**Background**

A builder of small warehouse lines needs a rail-guided cross transfer car: a floor vehicle with a powered conveyor on board. It takes one pallet from a fixed conveyor, carries it sideways and hands it on at another lane. Its customers have fitters but no spare car, so repairs must be quick.

**Goals**

- Carry EN 13698-1 pallets, 1,200 x 800 mm, moving lengthwise, up to 1,000 kg and 1,000 mm high with load.
- Serve two lanes 3,000 mm apart at 0.5 m/s, 60 pallets an hour.
- Stand within 5 mm of the lane before handing over.
- Never travel while a pallet spans the gap; a dirty sensor or broken wire must mean standstill.
- Show an amber warning light above the load. Its support must take a 300 N push near the top.
- Let wheels and travel drive be changed with the pallet conveyor in place.

**Constraints**

- The fixed conveyors carry at 545 mm (within 3 mm) and run at 0.2 m/s. Their ends stand 850 mm either side of the track's middle.
- Below 400 mm, the floor is clear to 1,150 mm on one side of that middle and 850 mm on the other. The track may be 6,000 mm long.
- Rail spacing may be 5 mm out. Rails get oily, and the air is dusty. Indoors, 5 to 40 °C, IP54.
- The car alone: 450 kg at most.
- Supply 400 V three-phase. The customer provides the fence and control cabinet.
- 20 a year, at a making cost of about €14,000 with track.
- The maker has welding, painting, lathes, mills, a router, saws, a sheet laser and a press brake. Suppliers nearby cast, forge, cut gears, grind, heat-treat, extrude and mould.

The designer's answer:

### What a crossing pallet does to the car

I take x across the track, y along it, and 384 kg for the car. The pallet stands 45 mm behind the middle, so the rear wheels carry more: 1,000 x 540/990 + 384/2 = 737 kg, or 3.6 kN each.

Handover is worse. The whole pallet can rest on the conveyor's last support, 705 mm from the middle, while the wheels stand at 645. That side then carries (1,000 x 1,350 + 384 x 645)/1,290 = 1,239 kg, and its rear wheel about 6.5 kN. The car doesn't tip: 1,000 x 60 is far below 384 x 645 kg mm.

### Choosing the layout

| Choice | Taken | Alternative | Why it loses |
|---|---|---|---|
| Carrying surface | three chains, one per pallet runner | driven rollers | at 200 mm pitch, 1,410 mm needs eight rollers, sixteen bearings and their linking chains; the chains share one shaft |
| Strands | three, 350 apart | two, 700 apart | each beam takes 4.9 kN instead of 3.3, and the middle runner hangs free |
| Travel drive | one motor on the rear axle | a motor per wheel | two drives to buy and keep in step |
| Guidance | rollers on the left rail only | flanges on all wheels | flanges tie the car to both rails, whose spacing may be 5 mm out |
| Supply | energy chain | battery | needs charging and a safe radio link for a 3 m trip |
| Frame | welded tube | castings | twenty cars a year must pay for the patterns |

The cost aim decides the last row, and also favours flat laser-cut plates and catalogue drives.

### Moving 1,384 kg on oily rails

Ramps of 0.3 m/s² need 1,384 x 0.3 = 415 N; rolling at 1% adds 136 N. A 0.55 kW motor gives 3.75 N m. Through 26.4:1 at 95% that is 94 N m, or 1,040 N at wheels of 90 mm radius. At a friction of 0.1 the rear pair grips with about 720 N, enough for the 550 N.

The axle is one 40 mm ground bar. Its bearings sit 66 mm inboard of the wheel's middle: 3,600 x 66/6,283 = 38 MPa when rolling, about 44 at the gearbox's keyseat, and 68 MPa at handover. Treads are crowned to 1,500 mm radius, so they bear near the middle when the axle bends.

The front wheels idle on fixed pins. Two pairs of 35 mm guide rollers hold the left rail with 0.5 mm of play a side. The right wheels run free.

### Moving the pallet

With a friction of 0.2 on the guides, the shaft needs 9,810 x 0.2 x 0.052 = 102 N m. A 0.75 kW motor gives 5.1 x 38 x 0.93 = 180 N m, and the 17-tooth sprockets run at 0.2 m/s. A 1:1 primary chain links the gearmotor to the shaft close to the middle bearing, which keeps shaft bending low.

Each 60 x 100 x 5 mm beam spans 1,070 mm between its legs. With 3,270 N at mid-span it sees about 27 MPa through a screw hole. The return run lies inside the beam. At the left end an idler, a deflector and a sliding sprocket take up slack.

### Stopping at a lane, and past it

An encoder starts the slow-down 520 mm before the lane; the ramp takes 412. The car meets a floor flag at a creep and stops 30 mm on. The controller lets the chains run only within 3 mm of that point.

Two limit switches on the car run up solid floor cams and open 30 mm past a lane, and the buffers stand at 375. That leaves 345 mm. Braking at 720/1,384 = 0.52 m/s² takes 240 mm, or about 260 toward the front, where it takes load off the rear wheels. The other 85 mm, or 0.17 s, are for the delays of relay and brake, to be tested.

Photocells stop the pallet. At each end of the deck a reflected light beam crosses the rear runner's path, and the car may travel only while both are seen. Dirt or a broken core therefore stops it.

### Pieces and how they are made

| Family | Material | Process |
|---|---|---|
| Chassis, deck and mast tubes | S235, mostly 5 mm wall | sawn, drilled in jigs, welded |
| Plates, brackets, guards | S235 | laser, folded where needed |
| Blocks, pads, lugs | S235 flat bar | sawn, drilled |
| Rail feet and bars | S235, S355 | sawn, stitch-welded |
| Wheels, pins | C45 | turned; driven wheels broached |
| Spacers | S235; C45 at the idlers | turned |
| Axle, conveyor shaft | C45 ground bar | sawn, keyseats milled |
| Chain guides | HDPE profile | sawn, slotted |

A 5 mm wall gives an M5 thread six turns, so cable clips and brackets need no inserts. Roller holes and wheel-pin holes are finished after welding, because weld shrinkage would spoil their line. The axle is 1,342 mm long, too long for our toolroom mill, so its keyseats are cut lightly on the gantry router.

Gearmotors, bearings, sprockets, chains, rollers, buffers, sensors and the energy chain are bought.

### Cables

Two motor cables, one signal cable and an earth wire run through the energy chain, with dividers between power and signals. They are clamped at both ends. The first three start at floor connectors, the earth wire at a screw on the floor plate. A terminal box on the front beam spreads the signals.

### Assembly and changing a wheel

Chassis and deck are welded and painted separately. Lane and overrun switches, running gear and gearmotors go into the open chassis. The deck then comes down on four M10 screws, and the primary chain, guard, light barriers and photocells follow.

For service, the wheel caps come off, the keys come out, and the axle is drawn sideways through a 92 mm hole in the housing. For a wheel it need only slide by about 60 mm. With the car jacked up, the rear wheels then come out downward, with the deck on; the gearmotor's way out is still to be tested. Front wheels lift out once their pins are drawn.

### Check against the brief

| Target | Verdict |
|---|---|
| 1,000 kg pallet | beams met, 27 MPa against 235; axle met, 44 when rolling against about 145 for C45 at a keyseat; conveyor shaft, idler bolts and front wheel pins at handover to be worked out before release, then tested; the rail surface is open, see below |
| Load 1,000 mm high | met: about 1,100 passes under the light |
| 3,000 mm, 0.5 m/s | met: 1,400/26.4 rpm on 180 mm wheels |
| 60 an hour | met by calculation: two trips of 9.5 s and two handovers of 7.3 s make 34 s |
| Within 5 mm of the lane | to be tested; the limit is set at 3 |
| No travel across the gap | to be tested: the barriers give the signal, but the customer's cabinet must act on it |
| Light's support, 300 N | met: about 150 MPa at the mast's cable hole, against 235; welds to be tested |
| Wheel and drive change | wheels met, the rear ones with the car jacked up, though not yet timed; gearmotor to be tested, since on the right the axle would have to come out to 1,154 mm, where only 850 is clear. With the motor unscrewed and the torque arm swung up, the gearbox, 160 mm long with its arm, slides right along the axle as far as the side tube, 495 mm from the middle; the axle then leaves it at 671 + 671 - (495 - 160) = 1,007 mm on the left, where 1,150 is clear |
| 545 mm within 3, at 0.2 m/s | met when new, at 546 mm on legs of 172 mm; worn-out guides bring it to 544, which leaves 2 mm for sag and welding tolerance, still to be measured with a full pallet; if they take more, the deck needs shims (legs of 170 mm would give 544 new and 542 worn, and leave nothing for sag); 0.2 m/s |
| Conveyor ends at 850 mm | met: the deck reaches 765 and 776 |
| Floor room and track length | met: 1,025 and about 770 mm; 5,400 mm |
| Rail spacing 5 mm out | met: only one rail guides, and 5 mm out leaves the right wheels' middle 20 mm inside the bar's edge |
| Oil and dust | grip met at 0.1; brushes sweep the rails; wear to be tested |
| 5 to 40 °C | guides can grow in their slots, by 2.3 mm of 4 for 20 K; the rest to be tested |
| IP54 | met by the ratings of the bought units, IP55 at least |
| Car 450 kg | met: about 384 with these walls |
| 400 V supply | met: both motors are for 230/400 V |
| 20 a year, €14,000 | not costed: quotes and workshop hours must be added up before release; served by stock tube, flat plates, catalogue drives and no tooling but jigs |

Weak spots, still open:

- Contact pressure on the rail is estimated at 490 MPa when rolling. It grows with the cube root of load, so handover gives about 600, just above the 580 at which S355 first yields. Small dents at the lanes are possible, so the bars must change to a stronger steel, such as S460, or the treads to a flatter crown.
- The 5 mm walls put car and track near 620 kg, against an allowance of 550: 70 kg must come off, or the allowance must be raised, which the brief permits, since it limits only the car.
- HDPE guides have 2 mm to wear before the link plates touch; a wear test must set when to change them.
- The chains lie open, so the car depends on its fence, whose doors must stop it; the buyer has still to confirm that.

design.py (build123d, millimetres) builds the pieces and their assembly, and ends with product, the parts list, where each made piece names the folder of its shop programs. Its other words: bodies: what moves as one, the first standing still; joins: how the copies of a body hold; joints: a tree, each at 0 in the pose drawn; lifts_off: kept on by its weight, or free to be pulled out; stops: copies that meet at the end of a range; loops: pins that close a linkage; couples: gears, screws, belts and cables; followers: pushed along until they touch; cables: drawn only; order: each copy with the way it comes from, and how far; show: about six seconds of the product at work; stands: false if it is held, hung or bolted down; mounted: what a wall, door or bench holds; limp: a chain's hinge; carries: the load of its use; yearly: how many are made in a year; spec: the ratings, loads, sizes and flows of such a product; drives: what moves each axis; tools: tool points with their payload; unit: two parts of one bought reducer or screw; tolerances: datums, sizes and fits that matter, by piece. Part 1 of 5:

FILE: design.py
"""Rail-guided cross transfer car with a three-strand chain deck, for pallets of 1000 kg.

The chains run along x, the rails along y."""

import cmath
import math
from collections import namedtuple
from functools import cache

from build123d import *


EAST, WEST, NORTH, SOUTH, UP, DOWN = (1, 0, 0), (-1, 0, 0), (0, 1, 0), (0, -1, 0), (0, 0, 1), (0, 0, -1)
BOTH = (-1, 1)
ON = (Align.CENTER, Align.CENTER, Align.MIN)
UNDER = (Align.CENTER, Align.CENTER, Align.MAX)

# A drilled hole. kind: "clear", "tap", "ream" or "core" (too large for a reamer: a cutter on a pilot); blind: depth of a thread that stops short; sink: countersink diameter
Bore = namedtuple("Bore", "at way d depth kind blind sink", defaults=("clear", 0, 0))
# A folded sheet: its middle line in XZ, thickness, inside radius, width along Y, slots in its level sides
Fold = namedtuple("Fold", "line t radius width slots", defaults=((),))
# A slot: its middle, width, the distance between its ends' centres, and its angle to X
Slot = namedtuple("Slot", "x y d length angle")
# The ball bearing in a flange unit; middle and top are measured from the flange's back
Insert = namedtuple("Insert", "bore rim seat width middle length top grub")

PITCH = {3: 0.5, 4: 0.7, 5: 0.8, 6: 1, 8: 1.25, 10: 1.5, 12: 1.75, 14: 2, 16: 2, 20: 2.5}  # ISO 261 coarse
CLEAR = {3: 3.4, 4: 4.5, 5: 5.5, 6: 6.6, 8: 9, 10: 11, 12: 13.5}  # ISO 273 medium
CAP = {3: (5.5, 2.5), 4: (7, 3), 5: (8.5, 4), 6: (10, 5), 8: (13, 6), 10: (16, 8), 14: (21, 12)}  # ISO 4762: head, key
NUT = {8: (13, 6.8), 10: (16, 8.4), 12: (18, 10.8), 16: (24, 14.8), 20: (30, 18)}  # ISO 4032: flats, height
WASHER = {5: (5.3, 10, 1), 10: (10.5, 20, 2), 12: (13, 24, 2.5), 20: (21, 37, 3)}  # ISO 7089
WEDGE_WASHER = {10: (10.7, 16.6, 2), 14: (15.2, 23, 3)}  # DIN 25201-4 pairs
SUNK_HEAD = 2.24  # ISO 10642: head diameter over thread diameter
PLATE = 12  # heavy plates
FIT = 0.02  # play of a keyed or ring seat, taken off the shaft
LEAD_IN = 1
SHEET_CORNER = 2
GRUB_WAYS = [(math.cos(a), math.sin(a), 0) for a in map(math.radians, (-100, 20))]  # two grub screws lock a bearing insert

# Track
RAIL_X = 645
FOOT_W, FOOT_T = 150, 10
BAR_W, BAR_H = 50, 20
RAIL_TOP = FOOT_T + BAR_H
LANES = 3000  # from lane to lane
TRIP, OVERRUN = 30, 375  # from a lane to where its overrun switch opens, and to the buffers; laden and on oily rails, the car stops from full speed within 310
TRAVEL_SPEED = 500  # mm a second
RAIL_L, RAIL_Y = 5400, -LANES / 2
ANCHOR_PITCH, ANCHOR_X, ANCHOR_COUNT = 500, 52, 11  # for the installer's countersunk anchors, left and right in turn
ANCHOR_HOLES = [Bore((ANCHOR_X * (-1) ** k, (k - (ANCHOR_COUNT - 1) / 2) * ANCHOR_PITCH, FOOT_T), DOWN, CLEAR[10], FOOT_T, sink=23) for k in range(ANCHOR_COUNT)]
BUFFER_D, BUFFER_L, BUFFER_Z, BUFFER_STUD = 75, 50, 80, 37  # end stops
STOP_W, STOP_H = 110, 120
STOP_HOLES = [Bore((0, BUFFER_Z - FOOT_T, PLATE / 2), DOWN, CLEAR[12], PLATE)]
RIB_L, RIB_H, RIB_X = 85, 105, 39
FLAG_T, FLAG_H, FLAG_W, FLAG_L, FLAG_FOOT = 2, 22, 60, 80, 40  # one under the left switch at the rear lane
FLAG_SCREW, FLAG_TRIM = 23, 14  # the anchors stand in slots, so that each flag can be set along the travel
FLAG = Fold([(-FLAG_L / 2 - FLAG_FOOT, 0), (-FLAG_L / 2, 0), (-FLAG_L / 2, FLAG_H), (FLAG_L / 2, FLAG_H), (FLAG_L / 2, 0), (FLAG_L / 2 + FLAG_FOOT, 0)],
            FLAG_T, FLAG_T, FLAG_W, [Slot(s * (FLAG_L / 2 + FLAG_SCREW), 0, CLEAR[6], FLAG_TRIM, 0) for s in BOTH])
CAM_W, CAM_H, CAM_L, CAM_RAMP = 50, 25, 400, 30  # solid overrun cams; each keeps its switch open up to the buffers
CAM_HOLES = [Bore((x, y, CAM_H), DOWN, CLEAR[6], CAM_H, sink=14) for x, y in ((-15, 80), (15, 220), (-15, 360))]  # for the installer's countersunk anchors, beside the roller's path

# Wheels and their housings
WHEEL_D, WHEEL_W, WHEEL_Y, WHEEL_EDGE = 180, 52, 495, 2
CROWN = 1500  # radius across the tread, so that a wheel bears near its middle when the axle bends
TREAD_EDGE_D = WHEEL_D - 2 * (CROWN - math.sqrt(CROWN ** 2 - (WHEEL_W / 2 - WHEEL_EDGE) ** 2))
AXLE_Z = RAIL_TOP + WHEEL_D / 2
BASE_X, HOUSING_W, HOUSING_L, HOUSING_LOW, HOUSING_TOP = 700, 100, 330, 35, 250
WALL_X = BASE_X - HOUSING_W
CAR_Y = WHEEL_Y + HOUSING_L / 2
HOUSING_Z, HOUSING_H = (HOUSING_LOW + HOUSING_TOP) / 2, HOUSING_TOP - HOUSING_LOW
SHELL_T = 5
SHELL_LEG, SHELL_HALF = HOUSING_W - PLATE - SHELL_T / 2, (HOUSING_L - SHELL_T) / 2
SHELL = Fold([(-SHELL_HALF, SHELL_LEG), (-SHELL_HALF, 0), (SHELL_HALF, 0), (SHELL_HALF, SHELL_LEG)], SHELL_T, 5, HOUSING_H)
WING_SCREW_Y, WING_SCREW_Z = 120, 230  # either front shell can take the energy chain plate
BEARING_BORE, BEARING_D, BEARING_W, BEARING_RACE = 25, 52, 15, 33.6  # 6205, ISO 15
BEARING_SHOULDER, SHOULDER_BORE, SPACER_L, SPACER_D, SPACER_BORE = 3, 46, 10, 32, 25.3
RING_D = BEARING_D - 0.1  # a ring between the outer rings, as long as the spacer between the inner ones, takes the press
CENTRING_BORE, SEAL_RELIEF = SPACER_D + 1, 1  # that ring and a lip in the wheel keep the spacers in line for the pin, and stand clear of seals and inner rings
BEARING_PRESS = 0.02  # the middle of an N7 seat, since the outer rings turn under load
CIRCLIP_T, CIRCLIP_GROOVE_D, CIRCLIP_GROOVE_W = 2, 55, 2.15  # DIN 472 52 x 2
BEARING_STACK = 2 * BEARING_W + SPACER_L
PIN_SHOULDER_X = WALL_X + PLATE + SPACER_L + BEARING_STACK
PIN_HOLE, PIN_HEAD_L, PIN_SEAT_L, PIN_THREAD, PIN_L = 32, 48, 59, 20, 93  # lengths from the shoulder
PIN_HEAD_D = PIN_HOLE - 0.1
PIN_FLATS, PIN_FLATS_L, PIN_RELIEF_D, PIN_RELIEF_W, CENTRE_HOLE = 27, 9, 16.4, 4, 3
SHELL_HOLES = [Bore((0, AXLE_Z - HOUSING_Z, SHELL_T / 2), DOWN, PIN_HOLE, SHELL_T, "core"),
               *[Bore((s * WING_SCREW_Y, WING_SCREW_Z - HOUSING_Z, -SHELL_T / 2), UP, CLEAR[8], SHELL_T) for s in BOTH]]
ROLLER_D, ROLLER_W, ROLLER_HEAD, ROLLER_STUD, ROLLER_STUD_L, ROLLER_THREAD_L = 35, 18, 19.6, 16, 32.5, 17  # cam follower KR35
ROLLER_PLAY = 0.5  # two pairs of rollers hold the left rail between them; the right wheels run free, so the gauge may be 10 out
ROLLER_X = BAR_W / 2 + ROLLER_PLAY + ROLLER_D / 2  # from the rail's middle
BLOCK_L, BLOCK_W, BLOCK_T = 130, 50, 16
ROLLER_Y = WHEEL_Y - (HOUSING_L + BLOCK_W) / 2
BLOCK_HOLES = [Bore((s * ROLLER_X, 0, -BLOCK_T / 2), UP, ROLLER_STUD, BLOCK_T, "ream") for s in BOTH]
SHELF_W, SHELF_L, SHELF_T, BRUSH_H, BRUSH_SCREW = HOUSING_W - PLATE - SHELL_T, 44, 6, 30, 15  # rail brushes
SHELF_X, SHELF_Y = WALL_X + PLATE + SHELF_W / 2, CAR_Y - SHELL_T - SHELF_L / 2
SHELF_HOLES = [Bore((RAIL_X - SHELF_X + s * BRUSH_SCREW, 0, SHELF_T / 2), DOWN, CLEAR[5], SHELF_T) for s in BOTH]
AXLE_D, AXLE_PASSAGE = 40, 56  # ground bar h6 in one piece, and its hole in the drive walls
WHEEL_INSIDE, AXLE_END = RAIL_X - WHEEL_W / 2, RAIL_X + WHEEL_W / 2
AXLE_HOLES = [Bore((0, 0, s * AXLE_END), (0, 0, -s), 12, 34, "tap", blind=27) for s in BOTH]
AXLE_CAP_D, AXLE_CAP_T, AXLE_CAP_BOLTS = 86, 6, 68  # a cap, screwed to both, holds each wheel on the axle
AXLE_CAP_BOLT_AT = [cmath.rect(AXLE_CAP_BOLTS / 2, math.radians(60 + 120 * k)) for k in range(3)]
AXLE_CAP_HOLES = [Bore((0, 0, AXLE_CAP_T / 2), DOWN, CLEAR[12], AXLE_CAP_T), *[Bore((p.real, p.imag, AXLE_CAP_T / 2), DOWN, CLEAR[8], AXLE_CAP_T) for p in AXLE_CAP_BOLT_AT]]
DRIVEN_WHEEL_HOLES = [Bore((p.real, p.imag, WHEEL_W), DOWN, 8, 22, "tap", blind=17) for p in AXLE_CAP_BOLT_AT]
DRIVE_SHELL_HOLES = [Bore((0, AXLE_Z - HOUSING_Z, SHELL_T / 2), DOWN, AXLE_CAP_D + 6, SHELL_T)]  # the axle is drawn out sideways, with the deck left on
SQUARE_FLANGE, SQUARE_BOLTS, SQUARE_FLANGE_T, SQUARE_HUB, SQUARE_HEIGHT, SQUARE_HOLE = 130, 102, 16, 100, 36, 16  # UCF208
AXLE_INSERT = Insert(AXLE_D, 51.8, 80, 21, 21, 49.2, 51.2, 8)
IDLE_WALL_HOLES = [Bore((0, AXLE_Z, PLATE / 2), DOWN, BEARING_BORE, PLATE, "ream")]
DRIVE_WALL_HOLES = [Bore((0, AXLE_Z, PLATE / 2), DOWN, AXLE_PASSAGE, PLATE),
                    *[Bore((u * SQUARE_BOLTS / 2, AXLE_Z + v * SQUARE_BOLTS / 2, PLATE / 2), DOWN, 14, PLATE, "tap") for u in BOTH for v in BOTH]]
# DIN 6885 A keys: width, height, length, depth in the shaft
SPROCKET_KEY, AXLE_KEY = (8, 7, 40, 4), (12, 8, 50, 5)
KEY_PLAY = 0.3  # over the key's back

# Chassis
TUBE, TUBE_WALL, TUBE_R = 80, 5, 10
SIDE_X, SIDE_Z, SIDE_FRONT = 535, 130, -460
SIDE_REAR = 430
FRAME_TOP, INNER_X = SIDE_Z + TUBE / 2, SIDE_X - TUBE / 2
FRONT_CROSS_Y, REAR_CROSS_Y, MIDDLE_X = -285, 220, 140
FRONT_FACE, REAR_FACE = FRONT_CROSS_Y - TUBE / 2, REAR_CROSS_Y + TUBE / 2
BUMPER, BUMPER_SET_BACK = 60, 3
PAD_L, PAD_H, PAD_Y = 90, 60, 380  # between side tube and housing
DECK_SCREW_Y, KEY_HOLE, SOCKET_HOLE = (-250, 305), 20, 25
CLIP_SCREW, CLIP_LEGS, CLIP_BAND, CLIP_W = 13, 1.6, 2.3, 12  # P-clips
CLIP_AXIS, SMALL_CLIP_AXIS = 10 / 2 + CLIP_BAND, 5 / 2 + CLIP_BAND
SIDE_CLIP_Y, CROSS_CLIP_X, BEARER_CLIP_Y = (-20, 50), (-380, -220, -60), (-170, 130)
ENCODER_CLIP_Y, SIGNAL_CLIP_X, SIGNAL_CLIP_Z = (120, -150), -612, 376
GAP_CLIP_Y, GAP_CLIP_Z, LEG_CLIP_Z = -100, 240, 293
PASSAGE_Y, PASSAGE_Z, PASSAGE_D, PASSAGE_BORE = (-180, -215), 140, 16, 12  # the travel and the conveyor motor's cable pass through the left side tube, in grommets
EARTH_Y, LUG_T, LUG_BARREL, LUG_NECK, LUG_L = -290, 1, 7, 7, 17  # earth screw on the left side tube, and its ring terminal

# Position switches on the front cross tube, one for each lane
SWITCH, SWITCH_LOW, SWITCH_H, SWITCH_X = 40, 36, 124, (-417, -306)
SWITCH_WINDOW_D, SWITCH_WINDOW_Z, SWITCH_RECESS, SWITCH_GLAND_Y, SWITCH_ENTRY = 30, 121, 3, 4, 20
SWITCH_SCREWS, SWITCH_POCKET, SWITCH_SEAT = [(s * 15, z) for s in BOTH for z in (88, 148)], 10, 25  # the 30 x 60 pattern of EN 50041
SWITCH_PLATE_X, SWITCH_PLATE_Z, SWITCH_PLATE_W, SWITCH_PLATE_H, SWITCH_PLATE_T = -334, 125, 232, 90, 6
SWITCH_SLOT_X, SWITCH_SLOT_L, SWITCH_SLOT_Z = (-348, -235), 46, 120
SWITCH_PLATE_HOLES = [Bore((x + u - SWITCH_PLATE_X, z - SWITCH_PLATE_Z, SWITCH_PLATE_T / 2), DOWN, 5, SWITCH_PLATE_T, "tap") for x in SWITCH_X for u, z in SWITCH_SCREWS]
FRONT_SWITCH_Y, REAR_SWITCH_Y = FRONT_FACE - SWITCH_PLATE_T - SWITCH / 2, REAR_FACE + SWITCH_PLATE_T + SWITCH / 2

# Overrun switches on the rear cross tube: limit switches to EN 50041, whose roller levers the cams turn by 55 degrees
LIMIT_BODY_H, LIMIT_HEAD, LEVER_SHAFT = 82, 34, 8
LEVER_Z, LEVER_L, LEVER_X, LEVER_ROLLER, LEVER_ROLLER_W = 58, 40, 32, 20, 8
LEVER_OPENS, LEVER_END = 25, 80  # degrees; from 45 on the contacts are forced apart
CAM_LEAD = (LEVER_L * math.sin(math.radians(LEVER_OPENS)) + (LEVER_Z - LEVER_L * math.cos(math.radians(LEVER_OPENS))) / math.tan(math.radians(CAM_RAMP))
            - LEVER_ROLLER / 2 / math.sin(math.radians(CAM_RAMP)))  # how far a lever's axis is past its cam's toe when the switch opens
OVERRUN_PLATE_HOLES = [*SWITCH_PLATE_HOLES, *[Bore((x - SWITCH_PLATE_X, SWITCH_SLOT_Z - SWITCH_PLATE_Z, SWITCH_PLATE_T / 2), DOWN, CLEAR[5], SWITCH_PLATE_T) for x in SWITCH_SLOT_X]]

# Cable duct
DUCT, DUCT_WALL, DUCT_LEFT, DUCT_RIGHT, DUCT_Z = 40, 2, -188, 425, 304
STRAP_W, STRAP_T, STRAP_X, STRAP_SCREW_Z, STRAP_END = 30, 6, (-39, 319), 152, 15
DUCT_STRAP_T, CRANK, CRANK_UP = 5, 50, 33  # the straps are cranked forward, which leaves the conveyor motor 105 for its air and for pulling its cowl
DUCT_Y = FRONT_FACE - CRANK - DUCT_STRAP_T - DUCT / 2
DUCT_STRAP = Fold([(-STRAP_END, 0), (CRANK_UP, 0), (CRANK_UP, CRANK), (DUCT_Z + DUCT / 2 - 2 * DUCT_WALL - STRAP_SCREW_Z, CRANK)], DUCT_STRAP_T, DUCT_STRAP_T, STRAP_W)
DUCT_STRAP_HOLES = [Bore((0, 0, DUCT_STRAP_T / 2), DOWN, CLEAR[5], DUCT_STRAP_T)]

# Deck
BEARER_Z, BEARER_TOP = FRAME_TOP + TUBE / 2, FRAME_TOP + TUBE
DECK_Y, STRAND = 45, 350  # one strand under the middle of each runner of an EN 13698-1 pallet, which passes 60 behind the mast
STRANDS = [(DECK_Y - STRAND, -1), (DECK_Y, 1), (DECK_Y + STRAND, 1)]  # y, and the side on which its plates lie
BEAM_W, BEAM_H, BEAM_LOW, BEAM_RIGHT, BEAM_LEFT, BEAM_MITRE = 60, 100, 422, 645, -613, 35  # the chains carry at 546 when new, since the guides may wear by 2
BEAM_Z, BEAM_TOP = BEAM_LOW + BEAM_H / 2, BEAM_LOW + BEAM_H
FRONT_BEAM_FACE, FRONT_BEAM_BACK = DECK_Y - STRAND - BEAM_W / 2, DECK_Y - STRAND + BEAM_W / 2
GUIDE_W, GUIDE_BASE, GUIDE_RIDGE, GUIDE_H, GUIDE_SINK, GUIDE_SLOT = 38, 6, 11, 10, 9.8, 8
GUIDE_SCREW_Y, TOP_GUIDE_PITCH, RETURN_GUIDE_PITCH = 12.5, 290, 280  # the screws sit in the flanks, left and right in turn, and leave the ridge whole
TOP_GUIDE_L, RETURN_GUIDE_L, RETURN_GUIDE_X = 1280, 1250, 39  # the return guide runs out past both mouths of its beam
TOP_GUIDE_RAMP, RETURN_GUIDE_RAMP = 45, 30  # lead-ins, in degrees
GUIDE_NOSE_L, GUIDE_NOSE_W, GUIDE_NOSE_R = 32, 32, 2.5  # the return guide is narrower beside the head plate
TOP_GUIDE_SCREWS, RETURN_GUIDE_SCREWS = [[((k - 2) * pitch, GUIDE_SCREW_Y * (-1) ** k) for k in range(5)] for pitch in (TOP_GUIDE_PITCH, RETURN_GUIDE_PITCH)]

# Roller chain ISO 606 12B-1 and its sprockets
CHAIN_PITCH, CHAIN_ROLLER, CHAIN_INNER, CHAIN_LINK_W, CHAIN_PIN, CHAIN_PIN_L, CHAIN_H, CHAIN_PLATE = 19.05, 12.07, 11.68, 15.62, 5.72, 22.7, 16.13, 1.8
TOOTH_W, SPROCKET_L = 11.1, 35
DRIVE_TEETH, TAKE_UP_TEETH, PRIMARY_TEETH = 17, 11, 15
CARRYING_LINKS, PRIMARY_LINKS = 174, 62
DRIVE_HUB, PRIMARY_HUB, SET_SCREW_L = 80, 70, 10
END_X, DEFLECTOR_X, PRIMARY_Y = 705, -628, 165  # the primary chain pulls close to the middle bearing, which keeps the shaft's bending low
SHAFT_D, SHAFT_END = 30, 422  # ground bar h6
IDLER_BORE, IDLER_W, IDLER_RACE, IDLER_SPACER_D, IDLER_SPACER_BORE = 16, 18, 26, 30, 16.5
IDLER_SPACER_L, IDLER_FLANGE_D, IDLER_FLANGE_L = (BEAM_W - IDLER_W) / 2, 50, 15  # the flange bridges the take-up slot
GEARMOTOR_HEIGHT = 100
GEARMOTOR_Z = FRAME_TOP + GEARMOTOR_HEIGHT


def pitch_radius(teeth):
    return CHAIN_PITCH / 2 / math.sin(math.pi / teeth)


CARRY_Z = BEAM_TOP + GUIDE_H + CHAIN_ROLLER / 2
RETURN_Z = BEAM_LOW + TUBE_WALL + GUIDE_H + CHAIN_ROLLER / 2
SHAFT_Z = CARRY_Z - pitch_radius(DRIVE_TEETH)
DEFLECTOR_Z = RETURN_Z - pitch_radius(TAKE_UP_TEETH)


def chain_pins(wheels, links):
    """Steps a chain round wheels (centre as x + iz, pitch radius; negative if it lies outside the loop), clockwise from the top of the first. Gives the pins and the slack."""
    ways, stretches = [], []
    for (a, ra), (b, rb) in zip(wheels, wheels[1:] + wheels[:1]):
        run = math.sqrt(abs(b - a) ** 2 - (ra - rb) ** 2)
        ways.append(((b - a) / complex(run, ra - rb), run))
    for (centre, r), (come, _), (go, run) in zip(wheels, ways[-1:] + ways, ways):
        wrap = math.copysign(1, r) * cmath.phase(come / go) % math.tau
        stretches.append((wrap * abs(r), lambda s, centre=centre, r=r, come=come: centre + 1j * r * come * cmath.exp(-1j * s / r)))
        stretches.append((run, lambda s, start=centre + 1j * r * go, go=go: start + go * s))
    loop = sum(length for length, _ in stretches)

    def point(s):
        s %= loop
        for length, along in stretches:
            if s <= length + 1e-9:
                return along(s)
            s -= length

    s = first = wheels[0][1] * cmath.phase(ways[-1][0])
    pins = [point(s)]
    for _ in range(links):
        s += CHAIN_PITCH
        for _ in range(3):
            s += CHAIN_PITCH - abs(point(s) - pins[-1])
        pins.append(point(s))
    return pins[:-1], s - first - loop


def taut(wheels_at, links, slack, tight):
    """The setting between slack and tight at which the chain just closes."""
    for _ in range(16):
        middle = (slack + tight) / 2
        slack, tight = (middle, tight) if chain_pins(wheels_at(middle), links)[1] > 0 else (slack, middle)
    return round(middle, 2)


def carrying_wheels(tension_z):
    """Drive sprocket, nose of the return guide, deflector, tension sprocket, end idler."""
    nose, ridge_end = 60, RETURN_GUIDE_X + RETURN_GUIDE_L / 2 - GUIDE_H / math.tan(math.radians(RETURN_GUIDE_RAMP))
    return [(complex(END_X, SHAFT_Z), pitch_radius(DRIVE_TEETH)), (complex(ridge_end, RETURN_Z - nose), -nose),
            (complex(DEFLECTOR_X, DEFLECTOR_Z), -pitch_radius(TAKE_UP_TEETH)), (complex(-END_X, tension_z), pitch_radius(TAKE_UP_TEETH)), (complex(-END_X, SHAFT_Z), pitch_radius(DRIVE_TEETH))]


def primary_wheels(gearmotor_x):
    return [(complex(END_X, SHAFT_Z), pitch_radius(PRIMARY_TEETH)), (complex(gearmotor_x, GEARMOTOR_Z), pitch_radius(PRIMARY_TEETH))]


TENSION_Z = taut(carrying_wheels, CARRYING_LINKS, 380, 330)
GEARMOTOR_X = taut(primary_wheels, PRIMARY_LINKS, 350, 300)
CARRYING_PINS = chain_pins(carrying_wheels(TENSION_Z), CARRYING_LINKS)[0]
PRIMARY_PINS = chain_pins(primary_wheels(GEARMOTOR_X), PRIMARY_LINKS)[0]

# Plates at the beams' ends, in x and z
EDGE_SCREW_Z = (488, 438)  # tapped holes in their outer edges take the gap barriers
TAKE_UP_LEFT, TAKE_UP_RIGHT, TAKE_UP_LOW = -745, -558, 262
TAKE_UP_T = 20  # takes the idler bolts' threads
TAKE_UP_OUTLINE = [(TAKE_UP_LEFT, TAKE_UP_LOW), (-644, TAKE_UP_LOW), (-568, BEAM_LOW), (TAKE_UP_RIGHT, BEAM_LOW), (TAKE_UP_RIGHT, BEAM_TOP - TUBE_R), (-570, BEAM_TOP - TUBE_R), (-695, 531), (TAKE_UP_LEFT, 509)]
TAKE_UP_SLOT_W, TAKE_UP_SLOT_LOW, TAKE_UP_SLOT_TOP = 17, 340, 436
TAKE_UP_HOLES = [*[Bore((x + END_X, z - SHAFT_Z, TAKE_UP_T / 2), DOWN, IDLER_BORE, TAKE_UP_T, "tap") for x, z in ((-END_X, SHAFT_Z), (DEFLECTOR_X, DEFLECTOR_Z))],
                 Bore((SIGNAL_CLIP_X + END_X, SIGNAL_CLIP_Z - CLIP_SCREW - SHAFT_Z, TAKE_UP_T / 2), DOWN, 5, 13, "tap", blind=10),
                 *[Bore((TAKE_UP_LEFT + END_X, z - SHAFT_Z, 0), EAST, 5, 13, "tap", blind=10) for z in EDGE_SCREW_Z]]
SLIDER_W, SLIDER_T, SLIDER_ABOVE, SLIDER_BELOW, LUG_Z, STUD_L = 40, 25, 15, 32, 304, 60
SLIDER_HOLES = [Bore((0, SLIDER_T / 2, 0), SOUTH, IDLER_BORE, SLIDER_T, "tap"), Bore((0, 0, -SLIDER_BELOW), UP, 8, 19, "tap", blind=15)]
LUG_HOLES = [Bore((0, 0, PLATE / 2), DOWN, CLEAR[8], PLATE)]
OVAL_W, OVAL_EAR, OVAL_BOLTS, OVAL_FLANGE_T, OVAL_TILT = 80, 22, 90.5, 12, -30  # two-bolt flange bearing FLCTE30
SHAFT_INSERT = Insert(SHAFT_D, 39.7, 62, 19, 18, 38.1, 40.2, 6)
HEAD_PLATE_RIGHT, HEAD_PLATE_CORNER, SHAFT_SLOT = 758, 25, 42
BEAM_END_H, BEAM_END_PLAY = 59, 0.5  # a bulkhead in the beam's mouth backs the head plate; the return run passes under it
HEAD_PLATE_HOLES = [*[Bore((s * OVAL_BOLTS / 2 * math.cos(math.radians(OVAL_TILT)), s * OVAL_BOLTS / 2 * math.sin(math.radians(OVAL_TILT)), PLATE / 2), DOWN, 10, PLATE, "tap") for s in BOTH],
                    *[Bore((HEAD_PLATE_RIGHT - END_X, z - SHAFT_Z, 0), WEST, 5, 13, "tap", blind=10) for z in EDGE_SCREW_Z]]
HUB_MIDDLE = (SPROCKET_L - TOOTH_W) / 2
SHAFT_KEYS_Y = [*[y - DECK_Y - side * HUB_MIDDLE for y, side in STRANDS], PRIMARY_Y - DECK_Y + HUB_MIDDLE]  # from the shaft's middle

# Brake motors IEC 80 B14 and their gearboxes
MOTOR_D, MOTOR_L, MOTOR_FLANGE, MOTOR_SHIELD, MOTOR_BOX, MOTOR_BOX_TOP, MOTOR_BOX_Z = 156, 290, 120, 190, 98, 124, -103
MOTOR_GLAND_Y, MOTOR_BOARD = 97, 20
ENCODER_D, ENCODER_L, ENCODER_GLAND_Z = 76, 8, -127  # built into the travel motor, between brake and fan
STATOR_D, ROTOR_D, CORE_L, CORE_Z, MOTOR_SHAFT = 120, 70, 75, -102, 20
BRAKE_D, BRAKE_L, BRAKE_DISC, INPUT_L = 103, 43, 7, 72
TRAVEL_RATIO, CONVEYOR_RATIO = 26.4, 38
TRAVEL_X, TRAVEL_TILT, TRAVEL_NECK, TRAVEL_HALF, TRAVEL_BOLTS = -250, 45, 130, 60, 94
HOLLOW_D, HOLLOW_HUB_D, HOLLOW_HUB_L, HOLLOW_END = 55, 70, 18, TRAVEL_HALF + 2  # the hollow shaft ends in a hub with two set screws
HOLLOW_SCREW_Z, HOLLOW_SCREW_L = -HOLLOW_END - HOLLOW_HUB_L / 2, 12
GEARBOX_KEY_X = TRAVEL_X - HOLLOW_END - HOLLOW_HUB_L + AXLE_KEY[2] / 2 - AXLE_KEY[0] / 2
KEY_SLIDE = AXLE_KEY[2] + 2  # the axle's keyseats run on by this much, so that the keys are slid in after it
AXLE_KEYS = [(GEARBOX_KEY_X, -1), *[(s * RAIL_X, s) for s in BOTH]]  # x, and the way in which each seat runs on
ARM_L, ARM_RING, ARM_BORE, ARM_EYE, BUSH_D, BUSH_L = 190, 118, 62, 46, 25, 24
ARM_X, ARM_EYE_Y = TRAVEL_X + TRAVEL_HALF + PLATE / 2, WHEEL_Y - ARM_L
ARM_BOLT_AT = [cmath.rect(TRAVEL_BOLTS / 2, math.radians(TRAVEL_TILT + 90 * k)) for k in range(4)]
ARM_HOLES = [Bore((ARM_L, 0, PLATE / 2), DOWN, BUSH_D, PLATE, "ream"), *[Bore((p.real, p.imag, PLATE / 2), DOWN, CLEAR[8], PLATE) for p in ARM_BOLT_AT]]
FORK_T, FORK_W, FORK_SLOT = 6, 40, 6
FORK_PLAY = 0.5  # the bush drops in between the painted cheeks, which are welded on a gauge block; its bolt, at 20 N m, then draws them onto the inner sleeve
FORK_GAP = BUSH_L + FORK_PLAY
GEARMOTOR_Y, GEARMOTOR_L, OUTPUT_D, OUTPUT_L = 20, 130, 25, 50  # its motor flange, case and shaft
GEARMOTOR_FOOT_X, GEARMOTOR_FOOT_Y, GEARMOTOR_FOOT_T, GEARMOTOR_SLOT = 72, (30, 105), 14, 24
MOTOR_PLATE_FRONT = 15
PRIMARY_RUN = complex(END_X - GEARMOTOR_X, SHAFT_Z - GEARMOTOR_Z)
GUARD_HALF, GUARD_DEPTH, GUARD_Y, GUARD_BEHIND, GUARD_SHORT = 66, 56, 208, 60, 20
GUARD = Fold([(-GUARD_HALF, GUARD_DEPTH), (-GUARD_HALF, 0), (GUARD_HALF, 0), (GUARD_HALF, GUARD_DEPTH)], 3, 3, round(abs(PRIMARY_RUN) + GUARD_BEHIND - GUARD_SHORT))
GUARD_POST, GUARD_POST_WALL, GUARD_POST_H = 35, 3, 170
GUARD_POST_Y = GUARD_Y + (GUARD.t + GUARD_POST) / 2
GUARD_FOOT_W, GUARD_FOOT_L, GUARD_FOOT_T, GUARD_SCREW_X, GUARD_SCREW_Y = 72, 44, 6, 26, 12
GUARD_FOOT_HOLES = [Bore((u * GUARD_SCREW_X, v * GUARD_SCREW_Y, GUARD_FOOT_T / 2), DOWN, CLEAR[5], GUARD_FOOT_T) for u in BOTH for v in BOTH]

# Mast and beacon
MAST, MAST_WALL, MAST_Y, MAST_TOP = 35, 3, -433, 1650
MAST_FOOT_W, MAST_FOOT_L = 72, 48  # spreads the mast's moment into the bearer's side walls
MAST_LOW, MAST_CABLE_Z, MAST_DRAIN_Z, GROMMET_D = BEARER_TOP + PLATE, 294, 271, 12
MAST_HOLES = [Bore((MAST / 2, 0, MAST_CABLE_Z - MAST_LOW), WEST, GROMMET_D, MAST_WALL), Bore((0, -MAST / 2, MAST_DRAIN_Z - MAST_LOW), NORTH, 8, MAST_WALL)]
MAST_HEAD_D, MAST_HEAD_T, BEACON_BOLTS, BEACON_THREAD_L = 130, 4, 100, 11
BEACON_BOLT_AT = [cmath.rect(BEACON_BOLTS / 2, math.radians(90 + 120 * k)) for k in range(3)]
MAST_HEAD_HOLES = [Bore((0, 0, MAST_HEAD_T / 2), DOWN, GROMMET_D, MAST_HEAD_T), *[Bore((p.real, p.imag, MAST_HEAD_T / 2), DOWN, CLEAR[5], MAST_HEAD_T) for p in BEACON_BOLT_AT]]
BEACON_Z, BEACON_D, BEACON_BASE, BEACON_H, BEACON_TOP_D, BEACON_BOARD = MAST_TOP + MAST_HEAD_T, 136, 38, 204, 120, 30
DOME_LOCK_W, DOME_LOCK_Y, DOME_LOCK_Z = 28, BEACON_D / 2 + 2, 16  # a lug at the front, with the screw that locks the dome

# Terminal box, in its own frame: x along, y up, z out from the beam
BOX_L, BOX_W, BOX_BASE, BOX_LID, BOX_WALL, BOX_X, BOX_Z = 260, 80, 40, 15, 4, -297, 396
BOX_Y, BOX_MOUNT, BOX_MOUNT_Y, BOX_SCREW_Z, BOX_POST = FRONT_BEAM_FACE - STRAP_T, 118, 15, 452, 7
BOX_MOUNTS = [(u * BOX_MOUNT, v * BOX_MOUNT_Y) for u in BOTH for v in BOTH]
BOX_STRAP_HOLES = [Bore((0, y + BOX_MOUNT_Y, STRAP_T / 2), DOWN, CLEAR[d], STRAP_T) for y, d in ((BOX_SCREW_Z - BOX_Z, 5), (BOX_MOUNT_Y, 4), (-BOX_MOUNT_Y, 4))]
GLAND_DEPTH, LOWER_GLANDS, BACK_GLANDS, BACK_GLAND_Y = 21, (-106, -83, -60, -30, -3, 24), (-72, 90, 65, -17, 10), -27
TERMINALS_LEFT, TERMINAL_PITCH, TERMINAL_COUNT, TERMINAL_W, TERMINAL_H, TERMINAL_BOSS, TERMINAL_SCREW = -112, 6, 35, 24, 30, 9, 46
GLANDS = {12: (15, 21, 5.5), 20: (25, 27, 10.5)}  # thread: flats, height, cable bore
GLAND_THREAD_L, BOX_LID_SINK, TERMINAL_RAIL_T = 8, 5, 2
BOX_CORNERS = [(u * (BOX_L / 2 - BOX_POST), v * (BOX_W / 2 - BOX_POST)) for u in BOTH for v in BOTH]
MAIN_ENTRY = ((-BOX_L / 2, 0, GLAND_DEPTH), EAST)
SMALL_ENTRIES = [((x, -BOX_W / 2, GLAND_DEPTH), NORTH) for x in LOWER_GLANDS] + [((x, BACK_GLAND_Y, 0), UP) for x in BACK_GLANDS]
BOX_THREADS = [(20, 1.5, *MAIN_ENTRY, BOX_WALL), *[(12, 1.5, at, way, BOX_WALL) for at, way in SMALL_ENTRIES],  # diameter, pitch, mouth, way, depth
               *[(4, PITCH[4], (*at, BOX_BASE), DOWN, 14) for at in BOX_CORNERS], *[(4, PITCH[4], (s * TERMINAL_SCREW, 0, TERMINAL_BOSS), DOWN, 7.5) for s in BOTH],
               *[(4, PITCH[4], (*at, 0), UP, 7.5) for at in BOX_MOUNTS]]

EYE_X, EYE_TRIM, EYE_STAND_OFF, EYE_SHELF_Z, EYE_TOP, EYE_D, EYE_L, EYE_PLUG_L = (-575, 0, 575), 20, 27, 482, 512, 18, 70, 45
EYE_BRACKET = Fold([(48, 0), (0, 0), (0, -42)], 3, 3, 80, [Slot(EYE_STAND_OFF, 0, EYE_D + 0.5, 2 * EYE_TRIM, 90)])
EYE_SCREW_X, EYE_SCREW_DROP, EYE_SOCKET, EYE_NUT_T = 15, 26, 10, 4
EYE_RANGE = 800  # on white; they look past the front runner at the pallet's rough deck boards, through the dust on their lenses
EYE_Y = FRONT_BEAM_BACK + EYE_BRACKET.t / 2 + EYE_STAND_OFF
EYE_BRACKET_HOLES = [Bore((EYE_BRACKET.t / 2, s * EYE_SCREW_X, -EYE_SCREW_DROP), WEST, CLEAR[5], EYE_BRACKET.t) for s in BOTH]

# Gap barriers: at each end of the deck a beam rises from the middle strand's plate through the path of the pallet's rear runner to a reflector on the rear strand's
GAP_LENS, GAP_TILT, GAP_REACH = complex(65, 14), 12, 380  # y + iz from the upper edge screw, degrees, and the length of the beam
GAP_W, GAP_L, GAP_H, GAP_TOP, GAP_SOCKET, GAP_PLUG_L = 11, 20, 32, 10, 8, 34  # a miniature housing with an M8 socket underneath
GAP_SCREWS, GAP_CLIP = [complex(-4, GAP_TOP - GAP_H / 2 + s * 25.4 / 2) for s in BOTH], complex(-GAP_L / 2, -80)  # from the lens, along the beam and across it
GAP_PLATE_T, GAP_PLATE_W, GAP_PLATE_H, GAP_PLATE_TOP, GAP_EDGE = 4, 82, 106, 28, 7
REFLECTOR_W, REFLECTOR_H, REFLECTOR_T, REFLECTOR_SCREW, REFLECTOR_ARM_W = 20, 60, 7, 25, 18
GAP_WAY = cmath.rect(1, math.radians(GAP_TILT))
REFLECTOR_SEAT = GAP_LENS + (GAP_REACH + REFLECTOR_T) * GAP_WAY - STRAND
GAP_PLATE_HOLES = [*[Bore((0, z - EDGE_SCREW_Z[0], GAP_PLATE_T / 2), DOWN, CLEAR[5], GAP_PLATE_T) for z in EDGE_SCREW_Z],
                   *[Bore((p.real, p.imag, GAP_PLATE_T / 2), DOWN, d, GAP_PLATE_T, "tap") for d, at in zip((3, 3, 5), (*GAP_SCREWS, GAP_CLIP - CLIP_SCREW)) for p in [GAP_LENS + at * GAP_WAY]]]
REFLECTOR_ARM_HOLES = [Bore((0, z - EDGE_SCREW_Z[0], PLATE / 2), DOWN, CLEAR[5], PLATE) for z in EDGE_SCREW_Z]
REFLECTOR_SEAT_HOLES = [Bore((p.real, p.imag, 0), (GAP_WAY.real, GAP_WAY.imag, 0), 3, 9, "tap", blind=7) for s in BOTH for p in [REFLECTOR_SEAT + 1j * s * REFLECTOR_SCREW * GAP_WAY]]

# Energy chain and its plate
DRAG_X, DRAG_W, DRAG_H, DRAG_SIDE, DRAG_BAR, DRAG_PITCH, DRAG_BEND_Y = -905, 100, 48, 10, 5, 62.5, -150
DRAG_LOWER, DRAG_BEND, DRAG_UPPER = 28, 4, 4  # links
DRAG_LINKS, DRAG_TURN = DRAG_LOWER + DRAG_BEND + DRAG_UPPER, 180 / DRAG_BEND
DRAG_R = DRAG_PITCH / 2 / math.sin(math.radians(DRAG_TURN / 2))
DRAG_LOW_Z, DRAG_HIGH_Z = DRAG_H / 2, DRAG_H / 2 + 2 * DRAG_R
DRAG_FIXED_Y, DRAG_MOVING_Y = DRAG_BEND_Y - DRAG_LOWER * DRAG_PITCH, DRAG_BEND_Y - DRAG_UPPER * DRAG_PITCH
DRAG_END_L, DRAG_SCREW_Y, DRAG_SCREW_X, DRAG_CLAMP_L = 70, 50, (-25, 25), 8
WING_T, WING_REACH = 5, 212
WING = Fold([(-WING_REACH, 0), (-WING_T / 2, 0), (-WING_T / 2, -55)], WING_T, 5, HOUSING_L)
WING_Z = HOUSING_TOP + WING_T / 2
WING_HOLES = [Bore((-WING_T, s * WING_SCREW_Y, WING_SCREW_Z - WING_Z), EAST, CLEAR[8], WING_T) for s in BOTH]
DRAG_CABLES, DRAG_CABLE_D = (-2, -15, 34, -34), (10, 10, 10, 5)  # travel motor, conveyor motor, signals, earth
DRAG_DIVIDER, DRAG_DIVIDER_T = 14, 3  # between power and signals
TOW_T, TOW_W, TOW_L, TOW_TONGUE = 6, 140, 240, 60  # a towing arm under the plate bears the chain's end bracket over its whole width, and the cables' clips
TOW_X, TOW_Y, TOW_Z = -BASE_X - WING_T, DRAG_MOVING_Y - DRAG_SCREW_Y, DRAG_HIGH_Z + DRAG_H / 2  # its origin: on the plate's leg, abreast of the bracket's screws, underneath
TOW_REAR = HOUSING_L / 2 - WHEEL_Y
TOW_TURN_Y = [DRAG_MOVING_Y - DRAG_END_L - y for y in (54, 68, 40, 94)]  # where each cable turns back
TOW_CLIP_X, TOW_CLIP_Y = (-775, -746, -804, -718), (TOW_Y - 15, TOW_REAR - 15)  # each is held twice on its way back
TOW_TURN_CLIPS = {1: (-833, -1), 3: (-813, 1)}  # and the outer two in their turns as well: x, and the side of the screw
TOW_HOLES = [*[Bore((DRAG_X + x - TOW_X, 0, 0), UP, 5, TOW_T, "tap") for x in DRAG_SCREW_X],
             *[Bore((x - CLIP_SCREW - TOW_X, y - TOW_Y, 0), UP, 5, TOW_T, "tap") for x in TOW_CLIP_X for y in TOW_CLIP_Y],
             *[Bore((x - TOW_X, TOW_TURN_Y[lane] + side * CLIP_SCREW - TOW_Y, 0), UP, 5, TOW_T, "tap") for lane, (x, side) in TOW_TURN_CLIPS.items()]]
DRAG_PINS = [*[complex(DRAG_FIXED_Y + k * DRAG_PITCH, DRAG_LOW_Z) for k in range(DRAG_LOWER)],  # y + iz, from the floor end to the car
             *[complex(DRAG_BEND_Y, DRAG_LOW_Z + DRAG_R) + cmath.rect(DRAG_R, math.radians(k * DRAG_TURN - 90)) for k in range(DRAG_BEND)],
             *[complex(DRAG_BEND_Y - k * DRAG_PITCH, DRAG_HIGH_Z) for k in range(DRAG_UPPER + 1)]]
FEED_W, FEED_L, FEED_T, FEED_SET_BACK = 240, 270, 6, 30  # the plate under the floor end, which the installer anchors
FEED_EARTH_X, FEED_EARTH_Y = -75, DRAG_FIXED_Y - 165
INLET_X, INLET_Y = (15, -50, 85), DRAG_FIXED_Y - 248  # a floor connector each for travel motor, conveyor motor and signals
INLET_W, INLET_L, INLET_H, INLET_FOOT, INLET_WALL = 43, 60, 52, 5, 8  # surface housings of size 6 B
INLET_SCREWS, INLET_ENTRY = [(u * 20, v * 35) for u in BOTH for v in BOTH], (0, INLET_L / 2, 24)
FEED_Y = DRAG_FIXED_Y - FEED_SET_BACK - FEED_L / 2
FEED_SCREW_HOLES = [*[Bore((x, DRAG_FIXED_Y - DRAG_SCREW_Y - FEED_Y, FEED_T / 2), DOWN, 5, FEED_T, "tap") for x in DRAG_SCREW_X],
                    *[Bore((x + u, INLET_Y + v - FEED_Y, FEED_T / 2), DOWN, 5, FEED_T, "tap") for x in INLET_X for u, v in INLET_SCREWS]]
FEED_HOLES = [*FEED_SCREW_HOLES, Bore((FEED_EARTH_X, FEED_EARTH_Y - FEED_Y, FEED_T / 2), DOWN, 5, FEED_T, "tap"), *[Bore((s * 100, 60, FEED_T / 2), DOWN, CLEAR[10], FEED_T) for s in BOTH]]

# Holes in the tubes, each in its tube's own frame
SIDE_HOLES = [hole for y in DECK_SCREW_Y for hole in (Bore((0, y, TUBE / 2), DOWN, CLEAR[10], TUBE_WALL), Bore((0, y, -TUBE / 2), UP, SOCKET_HOLE, TUBE_WALL))]
PASSAGES = [Bore((s * TUBE / 2, y, PASSAGE_Z - SIDE_Z), (-s, 0, 0), PASSAGE_D, TUBE_WALL) for s in BOTH for y in PASSAGE_Y]
LEFT_SIDE_HOLES = [*SIDE_HOLES, *PASSAGES, *[Bore((TUBE / 2, y, CLIP_SCREW), WEST, 5, TUBE_WALL, "tap") for y in SIDE_CLIP_Y], Bore((-TUBE / 2, EARTH_Y, 0), EAST, 5, TUBE_WALL, "tap")]
FRONT_CROSS_HOLES = [*[Bore((x, -TUBE / 2, SWITCH_SLOT_Z - SIDE_Z), NORTH, 5, TUBE_WALL, "tap") for x in SWITCH_SLOT_X],
                     *[Bore((x, -TUBE / 2, STRAP_SCREW_Z - SIDE_Z), NORTH, 5, TUBE_WALL, "tap") for x in STRAP_X],
                     *[Bore((x, TUBE / 2, CLIP_SCREW), SOUTH, 5, TUBE_WALL, "tap") for x in CROSS_CLIP_X]]
REAR_CROSS_HOLES = [Bore((-x, TUBE / 2, SWITCH_SLOT_Z - SIDE_Z), SOUTH, 5, TUBE_WALL, "tap") for x in SWITCH_SLOT_X]
VENT_HOLES = [Bore((0, 0, -TUBE / 2), UP, 6, TUBE_WALL)]  # lets the air out while a shut tube is welded
BUMPER_HOLES = [Bore((0, 0, -BUMPER / 2), UP, 6, TUBE_WALL)]
LEG_HOLES = [Bore((0, BEAM_W / 2, LEG_CLIP_Z - CLIP_SCREW - BEARER_TOP), SOUTH, 5, TUBE_WALL, "tap")]  # a vent, which then takes a clip
BEARER_HOLES = [hole for y in DECK_SCREW_Y for hole in (Bore((0, y, TUBE / 2), DOWN, KEY_HOLE, TUBE_WALL), Bore((0, y, -TUBE / 2), UP, CLEAR[10], TUBE_WALL))]
LEFT_BEARER_HOLES = [*BEARER_HOLES, *[Bore((TUBE / 2, y, CLIP_SCREW), WEST, 5, TUBE_WALL, "tap") for y in ENCODER_CLIP_Y],
                     Bore((TUBE / 2, GAP_CLIP_Y, GAP_CLIP_Z - CLIP_SCREW - BEARER_Z), WEST, 5, TUBE_WALL, "tap")]
RIGHT_BEARER_HOLES = [*BEARER_HOLES, *[Bore((h.at[0], GUARD_POST_Y + h.at[1], TUBE / 2), DOWN, 5, TUBE_WALL, "tap") for h in GUARD_FOOT_HOLES],
                      *[Bore((-TUBE / 2, y, CLIP_SCREW), EAST, 5, TUBE_WALL, "tap") for y in BEARER_CLIP_Y],
                      Bore((-TUBE / 2, GAP_CLIP_Y, GAP_CLIP_Z - CLIP_SCREW - BEARER_Z), EAST, 5, TUBE_WALL, "tap")]
BEAM_HOLES = [*[Bore((x, y, BEAM_H / 2), DOWN, 4, TUBE_WALL, "tap") for x, y in TOP_GUIDE_SCREWS],
              *[Bore((RETURN_GUIDE_X + x, y, BEAM_H / 2), DOWN, 11, TUBE_WALL) for x, y in RETURN_GUIDE_SCREWS],
              *[Bore((RETURN_GUIDE_X + x, y, -BEAM_H / 2), UP, 4, TUBE_WALL, "tap") for x, y in RETURN_GUIDE_SCREWS]]
FRONT_BEAM_HOLES = [*BEAM_HOLES, *[Bore((BOX_X + s * BOX_MOUNT, -BEAM_W / 2, BOX_SCREW_Z - BEAM_Z), NORTH, 5, TUBE_WALL, "tap") for s in BOTH],
                    *[Bore((x + s * EYE_SCREW_X, BEAM_W / 2, EYE_SHELF_Z - EYE_SCREW_DROP - BEAM_Z), SOUTH, 5, TUBE_WALL, "tap") for x in EYE_X for s in BOTH]]


def facing(at, z_dir, x_dir=None):
    """A place whose z points along z_dir."""
    return Location(Plane(origin=at, x_dir=x_dir, z_dir=z_dir))


def drill(holes):
    """Cuts a list of holes into the part being built; threads are plain, at the major diameter."""
    for hole in holes:
        with Locations(facing(hole.at, hole.way)):
            Cylinder(hole.d / 2, hole.blind or hole.depth, align=ON, mode=Mode.SUBTRACT)
            if hole.blind:
                core = round(hole.d - PITCH[hole.d], 1) / 2
                Cylinder(core, hole.depth, align=ON, mode=Mode.SUBTRACT)
                with Locations((0, 0, hole.depth)):
                    Cone(core, 0, core / math.tan(math.radians(59)), align=ON, mode=Mode.SUBTRACT)
            if hole.sink:
                Cone(hole.sink / 2, 0, hole.sink / 2, align=ON, mode=Mode.SUBTRACT)


def tube_section(plane, w, h, wall):
    """A cold-formed hollow section to EN 10219."""
    with BuildSketch(plane) as section:
        RectangleRounded(w, h, 2 * wall)
        RectangleRounded(w - 2 * wall, h - 2 * wall, wall, mode=Mode.SUBTRACT)
    return section.sketch


def folded(fold, holes=()):
    """A sheet folded along its middle line, with its free corners rounded."""
    with BuildPart() as sheet:
        with BuildSketch(Plane.XZ):
            with BuildLine():
                FilletPolyline(*fold.line, radius=fold.radius + fold.t / 2)
            trace(line_width=fold.t)
        extrude(amount=fold.width / 2, both=True)
        fillet(sheet.edges().filter_by(GeomType.LINE).filter_by(lambda e: abs(e.length - fold.t) < 0.001), SHEET_CORNER)
        for slot in fold.slots:
            with BuildSketch():
                with Locations((slot.x, slot.y)):
                    SlotCenterToCenter(slot.length, slot.d, rotation=slot.angle)
            extrude(amount=fold.t, both=True, mode=Mode.SUBTRACT)
        drill(holes)
    return sheet.part


def keyseat(key, d, z, run_on=0):
    """The solid that a key's seat takes out of a shaft along z, on its +x side; run_on lengthens it at one end."""
    width, _, length, depth = key
    with BuildPart() as seat:
        with BuildSketch(Plane((d / 2 - depth, 0, z + run_on / 2), x_dir=UP, z_dir=EAST)):
            SlotOverall(length + abs(run_on), width)
        extrude(amount=2 * depth)
    return seat.part


def keyway_top(key, d):
    """From a hub's axis to the floor of its keyway."""
    return d / 2 - key[3] + key[1] + KEY_PLAY

# ---------------------------------------------------------------- track


def make_rail_foot():
    with BuildPart() as foot:
        Box(FOOT_W, RAIL_L, FOOT_T, align=ON)
        drill(ANCHOR_HOLES)
    return foot.part


def make_rail_bar():
    with BuildPart() as bar:
        Box(BAR_W, RAIL_L, BAR_H, align=ON)
    return bar.part


def make_stop_plate():
    with BuildPart() as plate:
        with BuildSketch() as outline:
            Rectangle(STOP_W, STOP_H, align=(Align.CENTER, Align.MIN))
            fillet(outline.vertices().group_by(Axis.Y)[-1], 12)
            Rectangle(BAR_W + 1, BAR_H + 0.5, align=(Align.CENTER, Align.MIN), mode=Mode.SUBTRACT)  # straddles the bar
        extrude(amount=PLATE / 2, both=True)
        drill(STOP_HOLES)
    return plate.part


def make_stop_rib():
    with BuildPart() as rib:
        with BuildSketch():
            Polygon((0, 0), (RIB_L, 0), (RIB_L, 15), (15, RIB_H), (0, RIB_H), align=None)
        extrude(amount=PLATE / 2, both=True)
    return rib.part


def make_flag():
    return folded(FLAG)


def make_overrun_cam():
    """Its toe lies on the origin."""
    with BuildPart() as cam:
        with BuildSketch(Plane.YZ):
            Polygon((0, 0), (CAM_L, 0), (CAM_L, CAM_H), (CAM_H / math.tan(math.radians(CAM_RAMP)), CAM_H), align=None)
        extrude(amount=CAM_W / 2, both=True)
        drill(CAM_HOLES)
    return cam.part


# ---------------------------------------------------------------- chassis


def side_tube(holes):
    with BuildPart() as tube:
        extrude(tube_section(Plane.ZX.offset(SIDE_FRONT), TUBE, TUBE, TUBE_WALL), amount=SIDE_REAR - SIDE_FRONT)
        drill(holes)
    return tube.part


def cross_tube(size, half, holes):
    with BuildPart() as tube:
        extrude(tube_section(Plane.YZ, size, size, TUBE_WALL), amount=half, both=True)
        drill(holes)
    return tube.part


def make_left_side_tube():
    return side_tube(LEFT_SIDE_HOLES)


def make_right_side_tube():
    return side_tube(SIDE_HOLES)


def make_front_cross_tube():
    return cross_tube(TUBE, INNER_X, FRONT_CROSS_HOLES)


def make_rear_cross_tube():
    return cross_tube(TUBE, INNER_X, REAR_CROSS_HOLES)


def make_bumper():
    return cross_tube(BUMPER, WALL_X, BUMPER_HOLES)


def make_middle_tube():
    with BuildPart() as tube:
        extrude(tube_section(Plane.ZX, TUBE, TUBE, TUBE_WALL), amount=(REAR_CROSS_Y - FRONT_CROSS_Y - TUBE) / 2, both=True)
        drill(VENT_HOLES)
    return tube.part


def make_motor_plate():
    """Its origin lies under the gearmotor's flange; the slots tension the primary chain."""
    with BuildPart() as plate:
        with BuildSketch():
            with Locations((MIDDLE_X + TUBE / 2 - GEARMOTOR_X, MOTOR_PLATE_FRONT - GEARMOTOR_Y)):
                Rectangle(INNER_X - MIDDLE_X - TUBE / 2, REAR_CROSS_Y - TUBE / 2 - MOTOR_PLATE_FRONT, align=Align.MIN)
            with Locations(*[(s * GEARMOTOR_FOOT_X, y) for s in BOTH for y in GEARMOTOR_FOOT_Y]):
                SlotCenterToCenter(GEARMOTOR_SLOT, CLEAR[10], mode=Mode.SUBTRACT)
        extrude(amount=-PLATE)
    return plate.part


def make_housing_pad():
    with BuildPart() as pad:
        Box(WALL_X - SIDE_X - TUBE / 2, PAD_L, PAD_H)
    return pad.part


def housing_wall(holes):
    """x runs from the wheel toward the bumper, y is the height over the floor."""
    with BuildPart() as wall:
        with BuildSketch():
            with Locations((0, HOUSING_Z)):
                Rectangle(HOUSING_L, HOUSING_H)
        extrude(amount=PLATE / 2, both=True)
        drill(holes)
    return wall.part


def make_idle_wall():
    return housing_wall(IDLE_WALL_HOLES)


def make_drive_wall():
    return housing_wall(DRIVE_WALL_HOLES)


def make_housing_shell():
    return folded(SHELL, SHELL_HOLES)


def make_drive_shell():
    return folded(SHELL, DRIVE_SHELL_HOLES)


def make_roller_block():
    with BuildPart() as block:
        Box(BLOCK_L, BLOCK_W, BLOCK_T)
        drill(BLOCK_HOLES)
    return block.part


def make_brush_shelf():
    with BuildPart() as shelf:
        with BuildSketch() as outline:
            Rectangle(SHELF_W, SHELF_L)
            chamfer(outline.vertices().group_by(Axis.Y)[-1], 8)  # clears the shell's bend and its seam
        extrude(amount=SHELF_T / 2, both=True)
        drill(SHELF_HOLES)
    return shelf.part


def make_torque_fork():
    with BuildPart() as fork:
        with BuildSketch():
            Circle(FORK_W / 2)
            Rectangle(ARM_EYE_Y - REAR_FACE, FORK_W, align=(Align.MIN, Align.CENTER))
            SlotCenterToCenter(FORK_SLOT, CLEAR[10], mode=Mode.SUBTRACT)  # takes up the weldment's error; the arm pushes square to it
        extrude(amount=FORK_T / 2, both=True)
    return fork.part


def make_torque_arm():
    lean = math.acos((ARM_RING - ARM_EYE) / 2 / ARM_L)
    ring, eye = cmath.rect(ARM_RING / 2, lean), ARM_L + cmath.rect(ARM_EYE / 2, lean)
    with BuildPart() as arm:
        with BuildSketch():
            Circle(ARM_RING / 2)
            with Locations((ARM_L, 0)):
                Circle(ARM_EYE / 2)
            Polygon((ring.real, -ring.imag), (eye.real, -eye.imag), (eye.real, eye.imag), (ring.real, ring.imag), align=None)
            Circle(ARM_BORE / 2, mode=Mode.SUBTRACT)
        extrude(amount=PLATE / 2, both=True)
        drill(ARM_HOLES)
    return arm.part


# ---------------------------------------------------------------- wheels


def wheel_section():
    """Half the section of a wheel's blank, with its crowned tread."""
    r = TREAD_EDGE_D / 2
    with BuildSketch(Plane.XZ) as section:
        with BuildLine():
            Polyline((r, WHEEL_EDGE), (r - WHEEL_EDGE, 0), (0, 0), (0, WHEEL_W), (r - WHEEL_EDGE, WHEEL_W), (r, WHEEL_W - WHEEL_EDGE))
            ThreePointArc((r, WHEEL_W - WHEEL_EDGE), (WHEEL_D / 2, WHEEL_W / 2), (r, WHEEL_EDGE))
        make_face()
    return section.sketch


def make_idle_wheel():
    """z runs outward from its inner face: lip, shoulder, two bearings with a ring between them, circlip."""
    with BuildPart() as wheel:
        revolve(wheel_section(), axis=Axis.Z)
        Cylinder(CENTRING_BORE / 2, WHEEL_W, align=ON, mode=Mode.SUBTRACT)
        with Locations((0, 0, BEARING_SHOULDER - SEAL_RELIEF)):
            Cylinder(SHOULDER_BORE / 2, WHEEL_W, align=ON, mode=Mode.SUBTRACT)
        with Locations((0, 0, BEARING_SHOULDER)):
            Cylinder((BEARING_D - BEARING_PRESS) / 2, WHEEL_W, align=ON, mode=Mode.SUBTRACT)
        chamfer(wheel.faces().sort_by(Axis.Z)[-1].inner_wires()[0].edges(), LEAD_IN)
        with Locations((0, 0, BEARING_SHOULDER + BEARING_STACK)):
            Cylinder(CIRCLIP_GROOVE_D / 2, CIRCLIP_GROOVE_W, align=ON, mode=Mode.SUBTRACT)
    return wheel.part


def make_driven_wheel():
    """z runs outward from its inner face."""
    with BuildPart() as wheel:
        revolve(wheel_section(), axis=Axis.Z)
        Cylinder(AXLE_D / 2, WHEEL_W, align=ON, mode=Mode.SUBTRACT)
        chamfer([face.inner_wires()[0].edge() for face in wheel.faces().filter_by(Plane.XY)], LEAD_IN)
        Box(keyway_top(AXLE_KEY, AXLE_D), AXLE_KEY[0], WHEEL_W, align=(Align.MIN, Align.CENTER, Align.MIN), mode=Mode.SUBTRACT)
        drill(DRIVEN_WHEEL_HOLES)
    return wheel.part


def make_wheel_pin():
    """Its shoulder lies on z = 0; the nut, tightened to 120 N m, draws shoulder, bearings and spacers against the housing wall."""
    with BuildPart() as pin:
        Cylinder(PIN_HEAD_D / 2, PIN_HEAD_L, align=UNDER)
        chamfer(pin.edges().group_by(Axis.Z)[0], LEAD_IN)
        Cylinder((BEARING_BORE - FIT) / 2, PIN_SEAT_L, align=ON)
        chamfer(pin.edges().group_by(Axis.Z)[-1], LEAD_IN)
        Cylinder(PIN_RELIEF_D / 2, PIN_L, align=ON)
        with Locations((0, 0, PIN_L)):
            Cylinder(PIN_THREAD / 2, PIN_L - PIN_SEAT_L - PIN_RELIEF_W, align=UNDER)
        chamfer(pin.edges().group_by(Axis.Z)[-1], 2 * LEAD_IN)
        with Locations((0, 0, PIN_L)):
            Cone(0, CENTRE_HOLE * math.tan(math.radians(30)), CENTRE_HOLE, align=UNDER, mode=Mode.SUBTRACT)
        with Locations(*[(0, s * (PIN_FLATS + PIN_HEAD_D) / 2, -PIN_HEAD_L) for s in BOTH]):
            Box(PIN_HEAD_D, PIN_HEAD_D, PIN_FLATS_L, align=ON, mode=Mode.SUBTRACT)  # spanner flats
    return pin.part


def spacer(d, bore, length):
    with BuildPart() as ring:
        Cylinder(d / 2, length, align=ON)
        Cylinder(bore / 2, length, align=ON, mode=Mode.SUBTRACT)
    return ring.part


def make_bearing_spacer():
    return spacer(SPACER_D, SPACER_BORE, SPACER_L)


def make_outer_spacer():
    """Its rim lies between the bearings' outer rings, and its web centres the inner spacer."""
    with BuildPart() as ring:
        Cylinder(RING_D / 2, SPACER_L, align=ON)
        chamfer(ring.edges().filter_by(GeomType.CIRCLE), LEAD_IN / 2)
        Cylinder(CENTRING_BORE / 2, SPACER_L, align=ON, mode=Mode.SUBTRACT)
        with Locations((0, 0, 0), (0, 0, SPACER_L)):
            Cylinder(SHOULDER_BORE / 2, 2 * SEAL_RELIEF, mode=Mode.SUBTRACT)
    return ring.part
